**Kick-off: garden gate for light mesh fences**

Garden centres sell our customers welded mesh fence panels, but no gate that a householder can put up in an afternoon. We want a single-leaf walk-through gate. Plan on 10,000 a year at a works cost of no more than €30.

**Putting it up**
- One person, hand tools, ordinary garden soil, no concrete or digging. Nothing may go deeper than 350 mm, because of garden cables.
- It joins panels whose upright edge rod is 8 mm thick, with three fixings a side at heights the installer chooses.
- One pack of at most 1.9 x 1.05 x 0.12 m and 12 kg.

**In use**
- At least 680 mm clear passage with the leaf at 90 degrees. The leaf opens to at least 160 degrees.
- When shut, its top is at least 1.25 m above the ground, and no opening passes a 110 mm ball.
- The leaf must swing over ground that rises by 100 mm.
- It latches when pushed shut and opens with one hand and under 20 N. Everything the hand needs lies 0.9 to 1.25 m above the ground.
- It still latches after the leaf has sagged by a further 5 mm in service.
- It takes a padlock with a 6 mm shackle.

**Loads and weather**
- 100 N by hand at the latch, either way, and now and then 100 N downward on the free corner of the leaf. It is not for climbing.
- Ten years of rain, frost and sun.

**Means**
We run a general metalwork shop: sawing, machining, presswork, tube and wire forming, welding and a paint line. Regular suppliers cover castings, plastics, heat treatment, plating, galvanising, timber, springs and fasteners.

The designer's answer:

**Standing up without concrete**

With no concrete, the soil must hold the gate within 350 mm of depth. A 100 N push at the latch, about 1,030 mm above the ground, puts 103 Nm into the foot of a post. The leaf will weigh about 4 kg, or 39 N. With 100 N on its free corner it bends the hinge post inward by 39 N x 0.42 m + 100 N x 0.783 m = 95 Nm.

Two separate driven posts would be cheapest. But a post that leans by 1 degree moves 18 mm at latch height, and I can spare only about 7 mm between leaf and latch. A closed portal would hold the posts well, but its top bar must clear a walker's head, and the pack is 1.9 m long. So I tie the posts together at the ground with a crossbar. It sets their spacing, carries the shut leaf's moment across and ends the driving at the right depth. Its ends stand 38 mm outside the posts, and the installer strikes them by turns. The price is a 30 mm threshold. People can trip on it, and in dark green it would hide in grass, so the crossbar is painted white; that shows the bar but doesn't lower it. The buyer must still say whether a threshold is allowed.

The posts are 32 x 1.5 mm tube in S235, 1,700 mm long at 828 mm centres. Their section modulus is 1,047 mm³, so 103 Nm gives 98 MPa. A 25 mm tube would also survive, at 168 MPa, but would bend 2.2 times as far and let the latch drop with it. The feet reach 310 mm below the crossbar, which leaves 40 mm for one that is driven into the turf.

The crossbar is 40 x 30 x 2 mm tube. The posts pass through it and are welded above and below. If the soil took none of the 95 Nm, the section beside a post hole would see about 140 MPa.

**A light leaf hung from one side**

The leaf has to clear ground that rises by 100 mm, yet stop a 110 mm ball. I put its lower edge 122 mm above the ground, which is 92 mm above the crossbar. Its top stands at 1,380 mm, so ground that is 100 mm higher still faces a barrier of 1,280 mm.

A border of 20 x 1.5 mm tube would be much stiffer than rod, but it adds about 1.1 kg, and wants either four mitred, welded corners or wide bends that the mesh would have to follow. At €30 I take 8 mm rod, bent into two like U halves with two butt welds. The mesh is 4 mm wire: 13 uprights at 51.5 mm pitch and six cross wires. A flat mesh is floppy, and 5 mm wire would add 1.3 kg. Instead each upright is crimped three times, and a further horizontal wire lies in each row of crimps. That puts horizontal wires at two depths, 16.6 mm apart.

With the hinge axis in the plane of the posts, the leaf would meet its post at about 150 degrees, and a fence fixing sooner. I set the axis 31 mm in front of the post's centre, on flags turned 36 degrees forward. The leaf then folds back to 180 degrees, where the cross wires just pass the fixings.

The hinges are 582 mm apart, so the worst case pulls each sideways with (39 x 387 + 100 x 748) / 582 = 154 N. Lift-off pintles would be simpler, but anyone could lift the leaf out of its latch. I use captive 6 mm pins. At the edge of the post knuckle the pin sees 154 N x 36 mm / 21.2 mm³ = 262 MPa. Mild steel would yield, so the pins are 23MnB4, hardened to class 8.8.

Post and leaf flags are welded in separate jigs, so their spacings won't agree exactly. The locknut therefore tightens against a shoulder on the pin, and a spacer 13 mm long in a 16 mm gap leaves 3 mm of play. One hinge carries the weight and the other floats.

**Catching a bar that sinks**

Post bending, pin play and mesh will lower the latch end by about 5 mm, an estimate to be measured on the first gates. I set the catch 5 mm below the unloaded bar. Its slot is 16 mm high for an 8 mm bar, with a flared lower jaw that lifts a leaf which has sagged further.

A spring bolt would latch too, but it adds a spring that rusts and a housing. A pawl that falls by its own weight needs neither. It weighs about 34 g, so releasing it takes well under 1 N. The hung bar is level with the pivot and the hook is undercut, so a pull on the leaf doesn't lift it. Matching holes of 7.5 mm in pawl and catch take the padlock.

**Fixings at any height**

Holes drilled in the posts would fix the panel heights for good. I use six moulded PA6 clamps, three a post, each closed by one M6 screw on both post and panel rod. Flags and catch block the way along the post, so the clamp's back is a thin band that springs open and goes on from the side.

**Making 10,000**

Cost favours repeated pieces: two like posts, two frame halves, four flags and six clamps. The post's foot is pressed shut to a chisel edge, which saves a welded spike. The edge is 49 mm wide, so the crossbar must go on from the top. Flags, catch and pawl are stamped; caps and clamps are moulded. Nuts, screws and washers are bought; the pawl's set is stainless, as it sits in the rain.

Dipping the welded gate in zinc would leave runs in knuckles that have only 0.5 mm of clearance. I start from galvanised tube, then phosphate and powder coat the weldments with the knuckles plugged. The crossbar is then sprayed white over the green.

The mesh is welded flat, crimped and welded to the frame, followed by flags and latch bar. The crossbar slides down over the posts and is welded; post flags and catch follow. After coating, the clamps go on, then the pawl's bolt and bush, the leaf with its spacers and pins, the pawl, and last the caps.

**Check against the brief**

- Depth: met, 310 mm. Driving by one person, and the hold of the soil: to be tested. If one foot took the whole 103 Nm, the soil would see at least 103,000 / (155 x 155 x 32) = 0.13 MPa sideways, which loose soil may not bear: for that the feet need side fins, which aren't in the model yet and must be sized before release.
- Panels: met for the 8 mm rod, at any height not taken by a flag or the catch. Grip to be tested.
- Pack: met, 1,703 x 936 x 98 mm and about 10 kg.
- Passage: met, about 752 mm between the hinge's nylon washer and the head of the pawl's bolt. Swing: met, 180 degrees beside a panel no thicker than its 8 mm rod.
- Top: met, about 1,375 mm at the drooped corner. Largest opening: met, about 95 mm, at the lower hinge corner. Rising ground: met, about 112 mm at the drooped corner after 5 mm of further sag, as long as the crossbar lies on the ground; driven more than 12 mm into the turf, the gate misses it, so the instructions must end the driving at the surface.
- Latch: met for height (1,000 to 1,105 mm, pawl lifted), release force and padlock. Latching when pushed shut: to be tested, also with 5 mm of further sag, when the bar climbs the jaw by 3 mm and the leaf needs a firm push.
- 100 N at the latch: met in the steel, 98 MPa in the post (yield 235) and 103 MPa in the latch bar (yield 355).
- 100 N on the free corner: to be tested. Posts (91 of 235 MPa) and pins (262 of 640 MPa) hold; the frame's stress must still be worked out. I estimate up to 370 MPa in the cross wires at the hinge side, where S355 would yield at 355. So these are hard-drawn wire with a guaranteed yield strength of 500 MPa, which is 500 / 370 = 1.35 times the estimate. Welding softens such wire, so coils and a leaf must be tested: beside the welds it must keep at least 370 MPa.
- Ten years outdoors: to be tested. On sharp sawn edges the powder would be thin, and they could cut a hand or a bare ankle, so the crossbar's ends are deburred before welding, with a 0.5 mm chamfer inside and out. Some water stays in each foot below its drain hole and can freeze there, so the hole must move to the bottom of the bore. The leaf's rod and wire, the hinge flags and the pawl have no zinc under the powder and need a zinc-rich primer; the clamps still need a UV-stabilised grade.
- €30: not costed; material, labour and bought parts must be priced before release. The rod frame, repeated pieces, pressed feet and springless latch serve it.

One more weak spot: if the gate stands without panels and the leaf is forced past 181 degrees, it levers on a clamp and bends its top cross wire. It needs a stop that meets the frame instead, which the model lacks.

design.py (build123d, millimetres) builds the pieces and their assembly, and ends with product, the parts list, where each made piece names the folder of its shop programs.

FILE: design.py
"""Welded mesh garden gate on spiked posts, with a gravity latch and six fence clamps."""
from math import asin, degrees, hypot, pi, radians, sqrt, tan

from build123d import *


STEEL = "mild steel S235"  # tube of galvanised strip
SHEET, BOLT_STEEL, CLAMP_PLASTIC = "galvanised steel DX51D", "bolt steel 23MnB4", "PA6"
STRONG_SHEET = "structural steel S355"
WIRE_STEEL = "structural steel S355"
CROSS_WIRE_STEEL = "hard-drawn steel wire 500 MPa"  # guaranteed yield strength

# Ground frame
POST_D, POST_L, POST_PITCH = 32, 1700, 828
POST_WALL = 1.5
POINT_FLAT, POINT_TAPER = 3, 1.2 * POST_D  # the foot is pressed shut at its end, not creased all along
POINT_SEAM = 0.1  # between the walls that are pressed together
DRAIN_D, DRAIN_Z, DRAIN_ANGLE = 6, 36, 55
CROSSBAR_L, CROSSBAR_H, CROSSBAR_Z = 936, 30, 325
CROSSBAR_W, CROSSBAR_WALL, CROSSBAR_R, CROSSBAR_HOLE = 40, 2, 3, 32.5
WEEP_PITCH = 500  # two drain holes under the crossbar

# Leaf, over the centres of its rod
LEAF_W, LEAF_H, LEAF_Z = 722, 1250, 1061
ROD_D, ROD_BEND_R = 8, 12
SEAM_BEVEL = 1.5  # the frame's two halves are butt welded at mid height
WIRE_D, UPRIGHTS, UPRIGHT_PITCH, CROSS_PITCH = 4, 13, 51.5, 250
WIRE_OVERHANG = 4  # past the centre of the last rod or wire
END_CHAMFER = 0.5  # on the ends of crossbar, latch bar and hinge pin
SET_DOWN = WIRE_D / 4  # each resistance weld sinks the wires so far into each other
BAND_H, CRIMP_ANGLE, CRIMP_R = 84, 36, 6
CRIMP_DEPTH = 18

# Hinges
HINGE_TOPS = (1402, 820)
FLAG_L, FLAG_H, KNUCKLE_GAP = 30, 40, 16
FLAG_T, KNUCKLE_BORE, CURL_ANGLE = 2.5, 6.5, 300
FLAG_ANGLE = 36  # the post flags stand radially, turned toward the opening side
PIN_D, PIN_L, PIN_HEAD_D, PIN_HEAD_H = 6, 112, 10, 2.5
PIN_THREAD, PIN_SLOT_W, PIN_SLOT_DEPTH, HEAD_R = 5, 1.6, 1.2, 1
SPACER_D = 10
SPACER_WALL = 1.5
END_PLAY = 3  # one hinge carries the leaf; the other takes up the powder and the scatter of the welded flags
WASHER_D, WASHER_BORE, WASHER_T = 12, 6.4, 1.6  # nylon, M6
NUT_WASHER_D, NUT_WASHER_BORE, NUT_WASHER_T = 10, 5.3, 1  # steel, M5
LOCKNUT_AF, LOCKNUT_HEX_H, LOCKNUT_H = 8, 4.7, 6.2
SWING = 181  # the leaf meets a clamp on the hinge post; in a fence it lies against the next panel first, at 180

# Latch. Side outlines are (forward, up) from the pawl's pivot, which is level with the bar of the hung leaf.
DROOP = 5  # the bar stands so much higher until the leaf's weight takes up play and bends post and mesh
BAR_L, BAR_GRIP, BAR_TAIL = 66, 34, 14
CATCH_W, CATCH_TOP, CATCH_BOTTOM = 28, 46, -17
CATCH_LAP = 12  # the base reaches so far over the post
CATCH_BEND_R, CORNER_R = 2, 2
BAR_REACH, CHEEK_REACH, CHEEK_SLOPE = 11.5, 34, 20
SLOT_TOP, SLOT_BOTTOM = DROOP + ROD_D / 2 + 1, -ROD_D / 2 - 2
MOUTH_TOP, MOUTH_BOTTOM = 12, -13.5  # the lower jaw picks up a leaf that has sagged by 9 more
CATCH_T = 2.5
PAWL_T, TAIL_TOP = 3, 58
PAWL_LIFT, BACK_STOP = 46, (10, 26)  # lifted so far, its back lies on the base between these heights
TAIL_W, TAIL_ROOT = 10, 34
HUB_R, HEEL_TOP, HEEL_BOTTOM, HEEL_W = 7, -7, -13, 4.5
HOOK_PLAY, HOOK_W, HOOK_TIP, NOSE_REACH, NOSE_ANGLE = 1.5, 3, -4.5, 47, 30
HOOK_UNDERCUT = 1.5  # a pull on the leaf draws the pawl shut
PADLOCK_D, PADLOCK_AT = 7.5, (25.5, 20)  # for a 6 shackle
BUSH_D, BUSH_WALL, BOLT_HOLE = 6, 0.9, 4.5
PIVOT_PLAY, PAWL_END_PLAY = 0.6, 0.8  # before coating, which takes up to 0.3 of each
BOLT_D, BOLT_L, BOLT_AF, BOLT_HEAD_H = 4, 16, 7, 2.8
PAWL_WASHER_D, PAWL_WASHER_BORE, PAWL_WASHER_T, PAWL_NUT_HEX_H, PAWL_NUT_H = 9, 4.3, 0.8, 3.2, 5  # M4

# Fence clamps, for 32 tube and the 8 edge rod of a fence panel
CLAMP_D, CLAMP_H, EAR_X, EAR_R, EAR_CORNER_R = 46, 30, 32, 7, 6
SCREW_X, RECESS_D = 23.5, 13
CLAMP_WALL, SLIT_W, MOUTH_W, BORE_LEAD = 2, 4, 9, 1
CLAMP_RIBS, CLAMP_RIB_W, CLAMP_RIB_ARC = 9, 1.2, 240
SCREW_HOLE, HEAD_SEAT, NUT_SEAT, NUT_POCKET_AF = 6.6, 7.5, 5.5, 10.1
DRAFT, SEAT_DRAFT = 1, 0.5
SCREW_HEAD_D = 12
SCREW_D, SCREW_L, SCREW_HEAD_H = 6, 20, 4.6
NUT_AF, NUT_H = 10, 5.2
# Each stack: its top, and from there down each clamp's heading and roll (180: upside down)
CLAMP_STACKS = ((1617, ((-15, 0), (20, 180), (20, 0))), (1588, ((180, 0), (180, 0), (175, 180))))

# Caps, for 32 tube
CAP_D, CAP_SKIRT, CAP_DOME, CAP_EDGE_R = 36, 26, 2, 2
CAP_WALL, RIB_ZS, RIB_W, RIB_H, RIB_LEAD = 1.4, (-4, -11, -18), 2, 1, 2
RIB_BORE = 31.7  # tight on the post

# Places that follow from the sizes
POST_XS = (-POST_PITCH / 2, POST_PITCH / 2)
HOLE_PITCH = POST_PITCH + CROSSBAR_HOLE - POST_D  # the jig draws each post against the inner side of its hole
HINGE = Vector(POST_XS[0], 0) + Vector(POST_D / 2 + FLAG_L, -(KNUCKLE_BORE + FLAG_T) / 2).rotate(Axis.Z, -FLAG_ANGLE)
HINGE_H = 2 * FLAG_H + KNUCKLE_GAP
SHANK_L = HINGE_H + WASHER_T
LEAF_X = HINGE.X + FLAG_L + (LEAF_W - ROD_D) / 2
LEAF_Y = HINGE.Y + (ROD_D - KNUCKLE_BORE) / 2
LAYER = WIRE_D - SET_DOWN
CROSS_Y = LEAF_Y - (ROD_D + WIRE_D) / 2
UPRIGHT_Y = CROSS_Y - LAYER
CRIMP_WIRE_Y = UPRIGHT_Y - CRIMP_DEPTH + CRIMP_R * (hypot(1, tan(radians(CRIMP_ANGLE))) - 1) + LAYER
UPRIGHT_XS = [LEAF_X + (i - (UPRIGHTS - 1) / 2) * UPRIGHT_PITCH for i in range(UPRIGHTS)]
CROSS_ZS = sorted(side * (BAND_H / 2 + i * CROSS_PITCH) for side in (-1, 1) for i in range(3))
CRIMP_ZS = [i * (BAND_H + 2 * CROSS_PITCH) for i in (-1, 0, 1)]
CROSS_WIRE_L = LEAF_W + 2 * WIRE_OVERHANG
CRIMP_WIRE_L = (UPRIGHTS - 1) * UPRIGHT_PITCH + 2 * WIRE_OVERHANG
SPACER_L = KNUCKLE_GAP - END_PLAY
BAR_Y = LEAF_Y - ROD_D
BAR_Z = LEAF_Z + CROSS_ZS[4] - sqrt(((ROD_D + WIRE_D) / 2) ** 2 - (BAR_Y - CROSS_Y) ** 2)  # its tail lies along a cross wire
PIVOT = Vector(POST_XS[1] - POST_D / 2 + CATCH_LAP - CATCH_W + CATCH_T, BAR_Y + BAR_REACH, BAR_Z - DROOP)
BASE_GAP = -PIVOT.Y - sqrt(CATCH_LAP * (POST_D - CATCH_LAP)) - CATCH_T  # pivot to the face of the catch's base
BUSH_L = WASHER_T + PAWL_T + PAWL_END_PLAY

SIDE = Plane((0, 0, 0), x_dir=(0, -1, 0), z_dir=(-1, 0, 0))  # the latch's side view
ON_BASE = (Align.CENTER, Align.CENTER, Align.MIN)
HANGING = (Align.CENTER, Align.CENTER, Align.MAX)


def rounded(corners):
    """A face from corners (x, y) or (x, y, radius)."""
    with BuildSketch() as outline:
        with BuildLine():
            Polyline([corner[:2] for corner in corners], close=True)
        make_face()
        for x, y, radius in (corner for corner in corners if len(corner) == 3):
            fillet(outline.vertices().sort_by_distance((x, y, 0))[0], radius)
    return outline.sketch


def bent_rod(corners, diameter, radius, end_chamfer=0):
    """Round rod, bent to one radius at each corner of its centre line."""
    with BuildPart() as rod:
        with BuildLine() as path:
            FilletPolyline(corners, radius=radius)
        with BuildSketch(Plane(corners[0], z_dir=Vector(corners[1]) - Vector(corners[0]))):
            Circle(diameter / 2)
        sweep(path=path.wire())
        if end_chamfer:
            chamfer(rod.faces().filter_by(GeomType.PLANE).edges(), end_chamfer)
    return rod.part


def make_post():
    """Tube with its foot pressed shut to a chisel point, and a hole above it to drain and to hang it by."""
    flat_w = pi * (POST_D - POST_WALL) / 2 + POST_WALL
    round_from = Plane.XY.offset(POINT_FLAT + POINT_TAPER)
    with BuildPart() as post:
        Box(2 * POST_WALL, flat_w, POINT_FLAT, align=ON_BASE)
        for wall, thickness, mode in ((0, 2 * POST_WALL, Mode.ADD), (POST_WALL, POINT_SEAM, Mode.SUBTRACT)):  # outside, bore
            with BuildSketch(Plane.XY.offset(POINT_FLAT)):
                Rectangle(thickness, flat_w - 2 * wall)
            with BuildSketch(round_from) as section:
                Circle(POST_D / 2 - wall)
            loft(ruled=True, mode=mode)
            extrude(section.sketch, POST_L - POINT_FLAT - POINT_TAPER, mode=mode)
        with Locations(Pos(Z=DRAIN_Z) * Rot(Z=DRAIN_ANGLE) * Rot(Y=-90)):
            Cylinder(DRAIN_D / 2, POST_D, align=ON_BASE, mode=Mode.SUBTRACT)
    return post.part


def make_crossbar():
    with BuildPart() as crossbar:
        with BuildSketch(Plane.YZ):
            RectangleRounded(CROSSBAR_W, CROSSBAR_H, CROSSBAR_R)
            offset(amount=-CROSSBAR_WALL, mode=Mode.SUBTRACT)
        extrude(amount=CROSSBAR_L / 2, both=True)
        chamfer(crossbar.faces().filter_by(Axis.X).edges(), END_CHAMFER)  # deburred, inside and out
        with GridLocations(HOLE_PITCH, 0, 2, 1):
            Hole(CROSSBAR_HOLE / 2)
        with GridLocations(WEEP_PITCH, 0, 2, 1):
            Cylinder(DRAIN_D / 2, CROSSBAR_H, align=HANGING, mode=Mode.SUBTRACT)
    return crossbar.part


def frame_path():
    x, z = LEAF_W / 2, LEAF_H / 2
    return [(x, 0, 0), (x, 0, z), (-x, 0, z), (-x, 0, 0)]


def make_leaf_frame():
    """One half of the frame, a U."""
    return bent_rod(frame_path(), ROD_D, ROD_BEND_R, SEAM_BEVEL)


def upright_path():
    """Three V crimps; the outer flanks run on by one wire, so that both ends lie on the frame."""
    slope, end = tan(radians(CRIMP_ANGLE)), LEAF_H / 2 + WIRE_OVERHANG
    levels = (WIRE_D, 0, 0, WIRE_D)
    path = [(0, WIRE_D, -end)]
    for z, below, above in zip(CRIMP_ZS, levels, levels[1:]):
        path += [(0, below, z - (CRIMP_DEPTH + below) / slope), (0, -CRIMP_DEPTH, z),
                 (0, above, z + (CRIMP_DEPTH + above) / slope)]
    return path + [(0, WIRE_D, end)]


def make_upright_wire():
    """As welded: the cross wires, the crimp wires and the frame have sunk into its back."""
    with BuildPart() as wire:
        add(bent_rod(upright_path(), WIRE_D, CRIMP_R))
        with BuildSketch(Plane.YZ):  # the whole set-down is drawn in this wire, without its flash
            with Locations([(LAYER, z) for z in CROSS_ZS] + [(CRIMP_WIRE_Y - UPRIGHT_Y, z) for z in CRIMP_ZS]):
                Circle(WIRE_D / 2)
            with Locations((LEAF_Y - UPRIGHT_Y, 0)), GridLocations(0, LEAF_H, 1, 2):
                Circle(ROD_D / 2)
        extrude(amount=WIRE_D, both=True, mode=Mode.SUBTRACT)
    return wire.part


def make_cross_wire(length=CROSS_WIRE_L):
    with BuildPart() as wire:
        with BuildSketch(Plane.YZ):
            Circle(WIRE_D / 2)
        extrude(amount=length / 2, both=True)
    return wire.part


def make_crimp_wire():
    return make_cross_wire(CRIMP_WIRE_L)


def make_hinge_flag():
    """A plate along +x with its knuckle curled about z."""
    with BuildPart() as flag:
        with BuildSketch(Plane.YZ) as section:
            with Locations((-(KNUCKLE_BORE + FLAG_T) / 2, FLAG_H / 2)):
                Rectangle(FLAG_T, FLAG_H)
        extrude(amount=FLAG_L)
        revolve(section.sketch.faces(), Axis((0, 0, 0), (0, 0, -1)), CURL_ANGLE)
    return flag.part


def make_hinge_pin():
    """Slotted pin that the leaf hangs on. Its nut is tightened against the shoulder, which leaves the knuckles free."""
    with BuildPart() as pin:
        Cylinder(PIN_HEAD_D / 2, PIN_HEAD_H, align=ON_BASE)
        fillet(pin.edges().sort_by(Axis.Z)[-1], HEAD_R)
        Cylinder(PIN_D / 2, SHANK_L, align=HANGING)
        Cylinder(PIN_THREAD / 2, PIN_L, align=HANGING)
        chamfer(pin.edges().sort_by(Axis.Z)[0], END_CHAMFER)
        with Locations((0, 0, PIN_HEAD_H)):
            Box(PIN_HEAD_D, PIN_SLOT_W, PIN_SLOT_DEPTH, align=HANGING, mode=Mode.SUBTRACT)
    return pin.part


def ring(outside, bore, height):
    with BuildPart() as tube:
        Cylinder(outside / 2, height, align=ON_BASE)
        Hole(bore / 2)
    return tube.part


def make_hinge_spacer():
    return ring(SPACER_D, SPACER_D - 2 * SPACER_WALL, SPACER_L)


def bar_path():
    return [(0, 0, 0), (BAR_L, 0, 0), (BAR_L, 0, -BAR_GRIP)]


def make_latch_bar():
    """The striker; its end is turned down as a grip."""
    return bent_rod(bar_path(), ROD_D, ROD_BEND_R, END_CHAMFER)


def cheek_outline(back):
    """The catch's cheek, from `back` forward. The end of its flared slot stops the bar."""
    stop, flare = BAR_REACH - ROD_D / 2, BAR_REACH + ROD_D / 2
    return [(back, CATCH_BOTTOM), (CHEEK_REACH, CATCH_BOTTOM, CATCH_T / 2), (CHEEK_REACH, MOUTH_BOTTOM, CATCH_T / 2),
            (flare, SLOT_BOTTOM, CORNER_R), (stop, SLOT_BOTTOM, ROD_D / 2), (stop, SLOT_TOP, ROD_D / 2),
            (flare, SLOT_TOP, CORNER_R), (CHEEK_REACH, MOUTH_TOP, CORNER_R),
            (CHEEK_REACH, CATCH_TOP - CHEEK_SLOPE, HUB_R), (CHEEK_REACH - CHEEK_SLOPE, CATCH_TOP, HUB_R), (back, CATCH_TOP)]


def make_catch_body():
    """An angle: the base is welded to the post, the cheek carries the pawl."""
    with BuildPart() as body:
        with BuildSketch(Plane.XY.offset(CATCH_BOTTOM)):
            add(rounded([(-CATCH_T, -CHEEK_REACH), (0, -CHEEK_REACH), (0, BASE_GAP, CATCH_BEND_R),
                         (CATCH_W - CATCH_T, BASE_GAP), (CATCH_W - CATCH_T, BASE_GAP + CATCH_T),
                         (-CATCH_T, BASE_GAP + CATCH_T, CATCH_BEND_R + CATCH_T)]))
        extrude(amount=CATCH_TOP - CATCH_BOTTOM)
        with BuildSketch(SIDE):
            add(rounded(cheek_outline(-BASE_GAP - CATCH_T)))
            Circle(BOLT_HOLE / 2, mode=Mode.SUBTRACT)
            with Locations(PADLOCK_AT):
                Circle(PADLOCK_D / 2, mode=Mode.SUBTRACT)
        extrude(amount=CATCH_W, both=True, mode=Mode.INTERSECT)
    return body.part


def pawl_outline():
    hook = BAR_REACH + ROD_D / 2 + HOOK_PLAY
    nose = HOOK_TIP + (NOSE_REACH - hook - HOOK_W) * tan(radians(NOSE_ANGLE))
    tail, small, hub = NOSE_REACH - TAIL_W, PAWL_T / 2, HUB_R * tan(radians(22.5))
    low, high = (Vector(-BASE_GAP, up).rotate(Axis.Z, -PAWL_LIFT) for up in BACK_STOP)
    return [(-BASE_GAP, HEEL_TOP, CORNER_R), (-BASE_GAP, HEEL_BOTTOM, CORNER_R),  # heel: rests on the base
            (HEEL_W - BASE_GAP, HEEL_BOTTOM, CORNER_R),
            (HUB_R, -hub, HUB_R), (HUB_R, SLOT_TOP, ROD_D / 2),  # hub and throat
            (hook + HOOK_UNDERCUT, SLOT_TOP, ROD_D / 2), (hook, HOOK_TIP, small), (hook + HOOK_W, HOOK_TIP, small),  # hook
            (NOSE_REACH, nose, CORNER_R),  # nose: the closing bar lifts it
            (NOSE_REACH, TAIL_TOP, HOOK_W), (tail, TAIL_TOP, HOOK_W), (tail, TAIL_ROOT, HUB_R),  # finger tail
            (high.X, high.Y, HUB_R), (low.X, low.Y, HUB_R), (-HUB_R, hub, HUB_R)]  # back: ends the lift


def make_pawl():
    with BuildPart() as pawl:
        with BuildSketch(SIDE):
            add(rounded(pawl_outline()))
            Circle((BUSH_D + PIVOT_PLAY) / 2, mode=Mode.SUBTRACT)
            with Locations(PADLOCK_AT):
                Circle(PADLOCK_D / 2, mode=Mode.SUBTRACT)
        extrude(amount=PAWL_T)
    return pawl.part


def make_pawl_bush():
    """The pawl turns on it; the bolt clamps it to the cheek."""
    return ring(BUSH_D, BUSH_D - 2 * BUSH_WALL, BUSH_L)


def teardrop(inset=0):
    """The clamp's plan: the collar and the tip of the ears, joined by tangents."""
    normal = Vector(0, 1).rotate(Axis.Z, -degrees(asin((CLAMP_D / 2 - EAR_R) / EAR_X)))
    collar, ear = CLAMP_D / 2 - inset, EAR_R - inset
    a, b = normal * collar, Vector(EAR_X, 0) + normal * ear
    with BuildSketch() as plan:
        with BuildLine():
            ThreePointArc(a, (-collar, 0), (a.X, -a.Y))
            Line((a.X, -a.Y), (b.X, -b.Y))
            ThreePointArc((b.X, -b.Y), (EAR_X + ear, 0), b)
            Line(b, a)
        make_face()
    return plan.sketch


def screw_room(reach):
    """The clamp's screw hole, its nut pocket, and a round recess out to `reach` at each end."""
    with BuildPart() as room:
        with BuildSketch(Plane.XZ.offset(HEAD_SEAT)), Locations((SCREW_X, 0)):
            Circle(SCREW_HOLE / 2)
        extrude(amount=-HEAD_SEAT - NUT_SEAT, taper=SEAT_DRAFT)
        with BuildSketch(Plane.XZ.offset(-NUT_SEAT)), Locations((SCREW_X, 0)):
            RegularPolygon(NUT_POCKET_AF / 2, 6, major_radius=False, rotation=30)
        extrude(amount=-NUT_H, taper=-DRAFT)
        for side, seat in ((-1, HEAD_SEAT), (1, NUT_SEAT + NUT_H)):
            with Locations(Plane((SCREW_X, side * seat, 0), z_dir=(0, side, 0))):
                Cone(RECESS_D / 2, RECESS_D / 2 + (reach - seat) * tan(radians(DRAFT)), reach - seat, align=ON_BASE)
    return room.part


def drafted(plan, start, end):
    """A plan extruded from one height to another, narrowing by the mould's draft."""
    with BuildPart() as prism:
        with BuildSketch(Plane.XY.offset(start)):
            add(plan)
        extrude(amount=end - start)
        draft(prism.faces().filter_by(Plane.XY, reverse=True), Plane((0, 0, start), z_dir=(0, 0, end - start)), DRAFT)
    return prism.part


def make_fence_clamp():
    """Slit collar with its ears along +x; the screw's head lies toward -y.

    Its back is one thin band on ribs: with the screw out it springs open by hand, and goes over the post from the side.
    """
    bore, tip, top = POST_D / 2, EAR_X + EAR_R, CLAMP_H / 2
    opening = top * tan(radians(SEAT_DRAFT))
    with BuildSketch() as hollow:
        add(teardrop(CLAMP_WALL))
        with PolarLocations(bore, CLAMP_RIBS, 180 - CLAMP_RIB_ARC / 2, CLAMP_RIB_ARC, endpoint=True):
            Rectangle(CLAMP_D - POST_D, CLAMP_RIB_W, mode=Mode.SUBTRACT)
        with Locations((EAR_X, 0)):  # the jaws
            Rectangle(2 * EAR_X - bore, SLIT_W + 2 * CLAMP_WALL, mode=Mode.SUBTRACT)
            Circle(ROD_D / 2 + CLAMP_WALL, mode=Mode.SUBTRACT)
        fillet([v for v in hollow.vertices() if hypot(v.X, v.Y) > bore], CLAMP_WALL / 4)
    with BuildSketch() as slit:  # with a flared mouth
        Rectangle(tip, SLIT_W, align=(Align.MIN, Align.CENTER))
        Polygon((tip - MOUTH_W / 2, 0), (tip + MOUTH_W / 2, -MOUTH_W), (tip + MOUTH_W / 2, MOUTH_W), align=None)
    with BuildPart() as pocket:  # cored from each end, down to the parting and the screw's boss
        add(drafted(hollow.sketch, top, 0))
        with BuildSketch(Plane.XZ), Locations((SCREW_X, 0)):
            Circle(RECESS_D / 2 + CLAMP_WALL)
        extrude(amount=CLAMP_D / 2, both=True, mode=Mode.SUBTRACT)
    with BuildPart() as clamp:
        add(drafted(teardrop(), 0, top))
        with BuildSketch(Plane.XZ):  # rounds the ears' corners
            RectangleRounded(2 * tip, CLAMP_H, EAR_CORNER_R)
        extrude(amount=CLAMP_D, both=True, mode=Mode.INTERSECT)
        add(pocket.part, mode=Mode.SUBTRACT)
        add(drafted(slit.sketch, top, 0), mode=Mode.SUBTRACT)
        with BuildSketch(Plane.XZ):  # the ribs' crests grip the post, with a lead-in
            Polygon((0, 0), (bore, 0), (bore + opening, top - 2 * BORE_LEAD), (bore + BORE_LEAD, top), (0, top), align=None)
        revolve(axis=Axis.Z, mode=Mode.SUBTRACT)
        with Locations((EAR_X, 0)):  # grooves for the panel's rod
            Cone(ROD_D / 2, ROD_D / 2 + opening, top, align=ON_BASE, mode=Mode.SUBTRACT)
        mirror(about=Plane.XY)
        add(screw_room(CLAMP_D / 2), mode=Mode.SUBTRACT)
    return clamp.part

def make_post_cap():
    """Domed cap with three ring ribs that grip the post, whose end lies at z = 0."""
    mouth = CAP_D / 2
    crown = mouth - CAP_SKIRT * tan(radians(DRAFT))
    with BuildPart() as cap:
        with BuildSketch(Plane.XZ) as section:
            with BuildLine():
                Polyline((crown, CAP_WALL), (mouth, -CAP_SKIRT), (mouth - CAP_WALL, -CAP_SKIRT),
                         (crown - CAP_WALL, 0), (POST_D / 2 - POST_WALL, 0))
                TangentArc((0, CAP_DOME), (POST_D / 2 - POST_WALL, 0), tangent=(1, 0))
                TangentArc((0, CAP_DOME + CAP_WALL), (crown, CAP_WALL), tangent=(1, 0))
                Line((0, CAP_DOME), (0, CAP_DOME + CAP_WALL))
            make_face()
            fillet(section.vertices().sort_by_distance((crown, CAP_WALL, 0))[0], CAP_EDGE_R)
            with Locations([(RIB_BORE / 2, z) for z in RIB_ZS]):
                Polygon((0, 0), (RIB_W * tan(radians(DRAFT)), -RIB_W), (RIB_H, -RIB_W - RIB_LEAD), (RIB_H, RIB_LEAD), align=None)
        revolve(axis=Axis.Z)
    return cap.part


def make_nut(thread, across_flats, hex_height, height):
    """Hexagon nut; what stands above the hexagon is a locknut's collar."""
    with BuildPart() as nut:
        with BuildSketch():
            RegularPolygon(across_flats / 2, 6, major_radius=False)
        extrude(amount=hex_height)
        Cylinder(0.45 * across_flats, height, align=ON_BASE)
        Hole(thread / 2)
    return nut.part

def make_pawl_bolt():
    with BuildPart() as bolt:
        with BuildSketch():
            RegularPolygon(BOLT_AF / 2, 6, major_radius=False)
        extrude(amount=BOLT_HEAD_H)
        Cylinder(BOLT_D / 2, BOLT_L, align=HANGING)
    return bolt.part


def make_clamp_screw():
    with BuildPart() as screw:
        Cylinder(SCREW_HEAD_D / 2, SCREW_HEAD_H, align=ON_BASE)
        fillet(screw.edges().sort_by(Axis.Z)[-1], SCREW_HEAD_H / 2)
        Cylinder(SCREW_D / 2, SCREW_L, align=HANGING)
        with BuildSketch(Plane.XY.offset(SCREW_HEAD_H)):  # cross recess
            Rectangle(SCREW_D, SCREW_D / 5)
            Rectangle(SCREW_D / 5, SCREW_D)
        extrude(amount=-SCREW_HEAD_H / 2, mode=Mode.SUBTRACT)
    return screw.part


def copies(piece, count):
    return [f"{piece}-{n + 1}" for n in range(count)]


if __name__ == "__main__":
    post, cap, flag, frame_half = make_post(), make_post_cap(), make_hinge_flag(), make_leaf_frame()
    upright, cross_wire, crimp_wire = make_upright_wire(), make_cross_wire(), make_crimp_wire()
    pin, spacer, locknut = make_hinge_pin(), make_hinge_spacer(), make_nut(PIN_THREAD, LOCKNUT_AF, LOCKNUT_HEX_H, LOCKNUT_H)
    washer, nut_washer = ring(WASHER_D, WASHER_BORE, WASHER_T), ring(NUT_WASHER_D, NUT_WASHER_BORE, NUT_WASHER_T)
    clamp, screw, nut = make_fence_clamp(), make_clamp_screw(), make_nut(SCREW_D, NUT_AF, NUT_H, NUT_H)
    pivot = Pos(PIVOT) * Rot(Y=90)
    hinges = [Pos(HINGE.X, HINGE.Y, z) for z in HINGE_TOPS]
    clamps = [Pos(x, 0, top - (i + 0.5) * CLAMP_H) * Rot(Z=heading) * Rot(X=roll)
              for x, (top, stack) in zip(POST_XS, CLAMP_STACKS) for i, (heading, roll) in enumerate(stack)]
    screws = [at * Pos(SCREW_X, -HEAD_SEAT) * Rot(X=90) for at in clamps]
    nuts = [at * Pos(SCREW_X, NUT_SEAT) * Rot(X=-90) * Rot(Z=30) for at in clamps]

    assembly = Compound(children=[
        Pos(0, 0, CROSSBAR_Z) * make_crossbar(),  # Crossbar-1
        *[Pos(x, 0, 0) * Rot(Z=turn) * post for x, turn in zip(POST_XS, (0, 180))],  # Post
        *[Pos(x, 0, POST_L) * cap for x in POST_XS],  # Post cap
        *[Pos(LEAF_X, LEAF_Y, LEAF_Z) * Rot(Y=turn) * frame_half for turn in (180, 0)],  # Leaf frame
        *[Pos(x, UPRIGHT_Y, LEAF_Z) * upright for x in UPRIGHT_XS],  # Upright wire
        *[Pos(LEAF_X, CROSS_Y, LEAF_Z + z) * cross_wire for z in CROSS_ZS],  # Cross wire
        *[Pos(LEAF_X, CRIMP_WIRE_Y, LEAF_Z + z) * crimp_wire for z in CRIMP_ZS],  # Crimp wire
        *[at * Pos(Z=-FLAG_H) * Rot(Z=180 - FLAG_ANGLE) * flag for at in hinges],  # Hinge flag
        *[at * Pos(Z=-HINGE_H) * flag for at in hinges],  # Hinge flag
        *[at * pin for at in hinges],  # Hinge pin
        *[at * Pos(Z=FLAG_H - HINGE_H) * spacer for at in hinges],  # Hinge spacer
        *[at * Pos(Z=-SHANK_L) * washer for at in hinges],  # Washer
        *[at * Pos(Z=-SHANK_L - NUT_WASHER_T) * nut_washer for at in hinges],  # Nut washer
        *[at * Pos(Z=-SHANK_L - NUT_WASHER_T) * Rot(X=180) * locknut for at in hinges],  # Locknut
        Pos(LEAF_X + LEAF_W / 2 - BAR_TAIL, BAR_Y, BAR_Z) * make_latch_bar(),  # Latch bar-1
        Pos(PIVOT) * make_catch_body(),  # Catch body-1
        Pos(PIVOT) * Pos(X=WASHER_T + PAWL_T + PAWL_END_PLAY / 2) * make_pawl(),  # Pawl-1
        pivot * washer,  # Washer-3
        pivot * make_pawl_bush(),  # Pawl bush-1
        pivot * Pos(Z=-CATCH_T) * Rot(X=180) * make_pawl_bolt(),  # Pawl bolt-1
        pivot * Pos(Z=BUSH_L) * ring(PAWL_WASHER_D, PAWL_WASHER_BORE, PAWL_WASHER_T),  # Pawl washer-1
        pivot * Pos(Z=BUSH_L + PAWL_WASHER_T) * make_nut(BOLT_D, BOLT_AF, PAWL_NUT_HEX_H, PAWL_NUT_H),  # Pawl nut-1
        *[at * clamp for at in clamps],  # Fence clamp
        *[at * screw for at in screws],  # Clamp screw
        *[at * nut for at in nuts],  # Clamp nut
    ])

    PAINT, PLASTIC = "#2f5a3c paint", "#4f7050 plastic"
    STAINLESS = {"material": "stainless steel 304", "finish": "stainless steel"}  # A2, for the pawl's pivot in the rain
    UP, DOWN, FRONT, BACK, LEFT, RIGHT = [0, 0, 1], [0, 0, -1], [0, -1, 0], [0, 1, 0], [-1, 0, 0], [1, 0, 0]
    posts, halves, uprights = copies("Post", 2), copies("Leaf frame", 2), copies("Upright wire", UPRIGHTS)
    cross_wires, crimp_wires = copies("Cross wire", len(CROSS_ZS)), copies("Crimp wire", len(CRIMP_ZS))

    product = {
        "name": "Welded mesh garden gate",
        "yearly": 10000,
        "pieces": {
            "Crossbar": {"folder": "crossbar", "material": STEEL, "finish": "#f2f2ee paint"},  # over the green, to show in grass
            "Post": {"folder": "post", "material": STEEL, "finish": PAINT},
            "Post cap": {"folder": "post_cap", "material": "LDPE", "finish": PLASTIC},  # a UV-stabilised grade
            "Leaf frame": {"folder": "leaf_frame", "material": WIRE_STEEL, "finish": PAINT},
            "Upright wire": {"folder": "upright_wire", "material": WIRE_STEEL, "finish": PAINT, "set": True},
            "Cross wire": {"folder": "cross_wire", "material": CROSS_WIRE_STEEL, "finish": PAINT},
            "Crimp wire": {"folder": "crimp_wire", "material": WIRE_STEEL, "finish": PAINT},
            "Hinge flag": {"folder": "hinge_flag", "material": STRONG_SHEET, "finish": PAINT},
            "Hinge pin": {"folder": "hinge_pin", "material": BOLT_STEEL, "finish": "zinc steel"},
            "Hinge spacer": {"folder": "hinge_spacer", "material": STEEL, "finish": "yellow zinc steel"},
            "Latch bar": {"folder": "latch_bar", "material": WIRE_STEEL, "finish": PAINT},
            "Catch body": {"folder": "catch_body", "material": SHEET, "finish": PAINT},
            "Pawl": {"folder": "pawl", "material": STRONG_SHEET, "finish": PAINT},
            "Pawl bush": {"folder": "pawl_bush", "material": STEEL, "finish": "zinc steel"},
            "Fence clamp": {"folder": "fence_clamp", "material": CLAMP_PLASTIC, "finish": PLASTIC},
            "Washer": {"bought": "NYLON M6"},
            "Nut washer": {"bought": "ISO7089 M5"},
            "Locknut": {"bought": "ISO7040 M5"},
            "Pawl bolt": {"bought": "ISO4017 M4x16", **STAINLESS},
            "Pawl washer": {"bought": "ISO7089 M4", **STAINLESS},
            "Pawl nut": {"bought": "ISO10511 M4", **STAINLESS},  # waxed against galling
            "Clamp screw": {"bought": "ISO7045 M6x20"},
            "Clamp nut": {"bought": "ISO4032 M6"},
        },
        "bodies": {
            "frame": ["Crossbar-1", *posts],
            "leaf": [*halves, *uprights, *cross_wires, *crimp_wires, "Hinge flag-3", "Hinge flag-4", "Latch bar-1"],
            "pawl": ["Pawl-1"],
        },
        "joins": [
            # Resistance welds
            *[[a, b, "weld"] for a in uprights for b in cross_wires + crimp_wires + halves],
            # MIG welds, whose beads are not drawn
            *[[a, halves[z > 0], "weld"] for a, z in zip(cross_wires, CROSS_ZS)],  # a 5 mm tack above each end, clear of flags and latch bar
            [*halves, "weld"],
            ["Hinge flag-3", halves[1], "weld"],
            ["Hinge flag-4", halves[0], "weld"],
            *[["Latch bar-1", b, "weld"] for b in (halves[1], "Cross wire-5")],
            *[[a, "Post-1", "weld"] for a in ("Crossbar-1", "Hinge flag-1", "Hinge flag-2")],
            *[[a, "Post-2", "weld"] for a in ("Crossbar-1", "Catch body-1")],
            # After coating
            *[[a, posts[i // 3], "clamp"] for i, a in enumerate(copies("Fence clamp", len(clamps)))],
            *[[a, b, "press"] for a, b in zip(copies("Post cap", 2), posts)],
        ],
        "joints": [
            {"name": "swing", "type": "hinge", "on": "frame", "moves": "leaf", "at": hinges[0].position, "axis": DOWN,
             "range": [0, SWING], "after": {"latch": PAWL_LIFT},
             "holds_by": ["Pawl-1", "Latch bar-1"]},  # only when shut: the open leaf swings freely
            {"name": "latch", "type": "hinge", "on": "frame", "moves": "pawl", "at": PIVOT, "axis": LEFT,
             "range": [0, PAWL_LIFT]},  # its weight returns the pawl
        ],
        "stops": [
            {"joint": "swing", "at": 0, "between": ["Latch bar-1", "Catch body-1"]},
            {"joint": "swing", "at": SWING, "between": ["Cross wire-6", "Fence clamp-1"]},
            {"joint": "latch", "at": 0, "between": ["Pawl-1", "Catch body-1"]},
            {"joint": "latch", "at": PAWL_LIFT, "between": ["Pawl-1", "Catch body-1"]},
        ],
        "order": [
            {"group": "mesh", "steps": [  # the straight uprights feed lengthwise through the welder, and the welded mat is crimped
                {"put": cross_wires + crimp_wires},  # the crimp wires stand where the crimping leaves them
                {"put": uprights, "from": UP, "travel": LEAF_H + 50}]},
            {"group": "leaf", "steps": [
                {"put": ["Leaf frame-1"]},
                {"put": ["Leaf frame-2"], "from": UP, "travel": 50},
                {"put": ["@mesh"], "from": FRONT, "travel": 50},
                {"put": ["Hinge flag-3", "Hinge flag-4", "Latch bar-1"], "from": FRONT, "travel": 50}]},
            {"put": posts},
            {"put": ["Crossbar-1"], "from": UP, "travel": POST_L - CROSSBAR_Z + CROSSBAR_H},
            {"put": ["Hinge flag-1", "Hinge flag-2", "Catch body-1"], "from": FRONT, "travel": 50},
            *[{"group": f"clamp {n}", "steps": [
                {"put": [f"Fence clamp-{n}"]},
                {"put": [f"Clamp nut-{n}"], "from": -at.z_axis.direction, "travel": 25},
                {"put": [f"Clamp screw-{n}"], "from": at.z_axis.direction, "travel": 40}]} for n, at in enumerate(screws, 1)],
            *[{"put": [f"@clamp {n}"], "from": UP, "travel": 220} for n in range(len(clamps), 0, -1)],
            {"put": ["Pawl bolt-1"], "from": LEFT, "travel": 30},
            {"put": ["Pawl bush-1"], "from": RIGHT, "travel": 50},
            {"put": ["Washer-3"], "from": RIGHT, "travel": 50},
            {"put": ["@leaf"], "from": FRONT, "travel": 80},
            {"put": copies("Hinge spacer", 2), "from": FRONT, "travel": 40},
            {"put": copies("Hinge pin", 2), "from": UP, "travel": 120},
            {"put": copies("Washer", 2), "from": DOWN, "travel": 25},
            {"put": copies("Nut washer", 2), "from": DOWN, "travel": 25},
            {"put": copies("Locknut", 2), "from": DOWN, "travel": 25},
            {"put": ["Pawl-1"], "path": [[BOLT_L, 0, 0], [0, 0, 70]]},  # down over the bar, then onto its bush
            {"put": ["Pawl washer-1"], "from": RIGHT, "travel": 50},
            {"put": ["Pawl nut-1"], "from": RIGHT, "travel": 50},
            {"put": copies("Post cap", 2), "from": UP, "travel": 40},
        ],
        "show": [
            {"move": {"latch": PAWL_LIFT}, "seconds": 0.6},
            {"move": {"swing": 10}, "seconds": 0.5},
            {"move": {"swing": 100, "latch": 0}, "seconds": 1.8},
            {"move": {"swing": 2.6}, "seconds": 2},
            {"move": {"swing": 0.4, "latch": PAWL_LIFT - 1}, "seconds": 0.6},  # the bar lifts the pawl
            {"move": {"swing": 0}, "seconds": 0.2},
            {"move": {"latch": 0}, "seconds": 0.3},
        ],
        "stands": False,
        "mounted": posts,  # driven into the soil up to the crossbar, not bolted down
        "digs": posts,
        "carries": [{"on": halves, "newtons": 100}],
        "spec": {"size": [CROSSBAR_L, None, POST_L + CAP_DOME + CAP_WALL], "grams": 9800,
                 "loads": [{"on": "Latch bar-1", "newtons": 100, "way": BACK}]},
    }
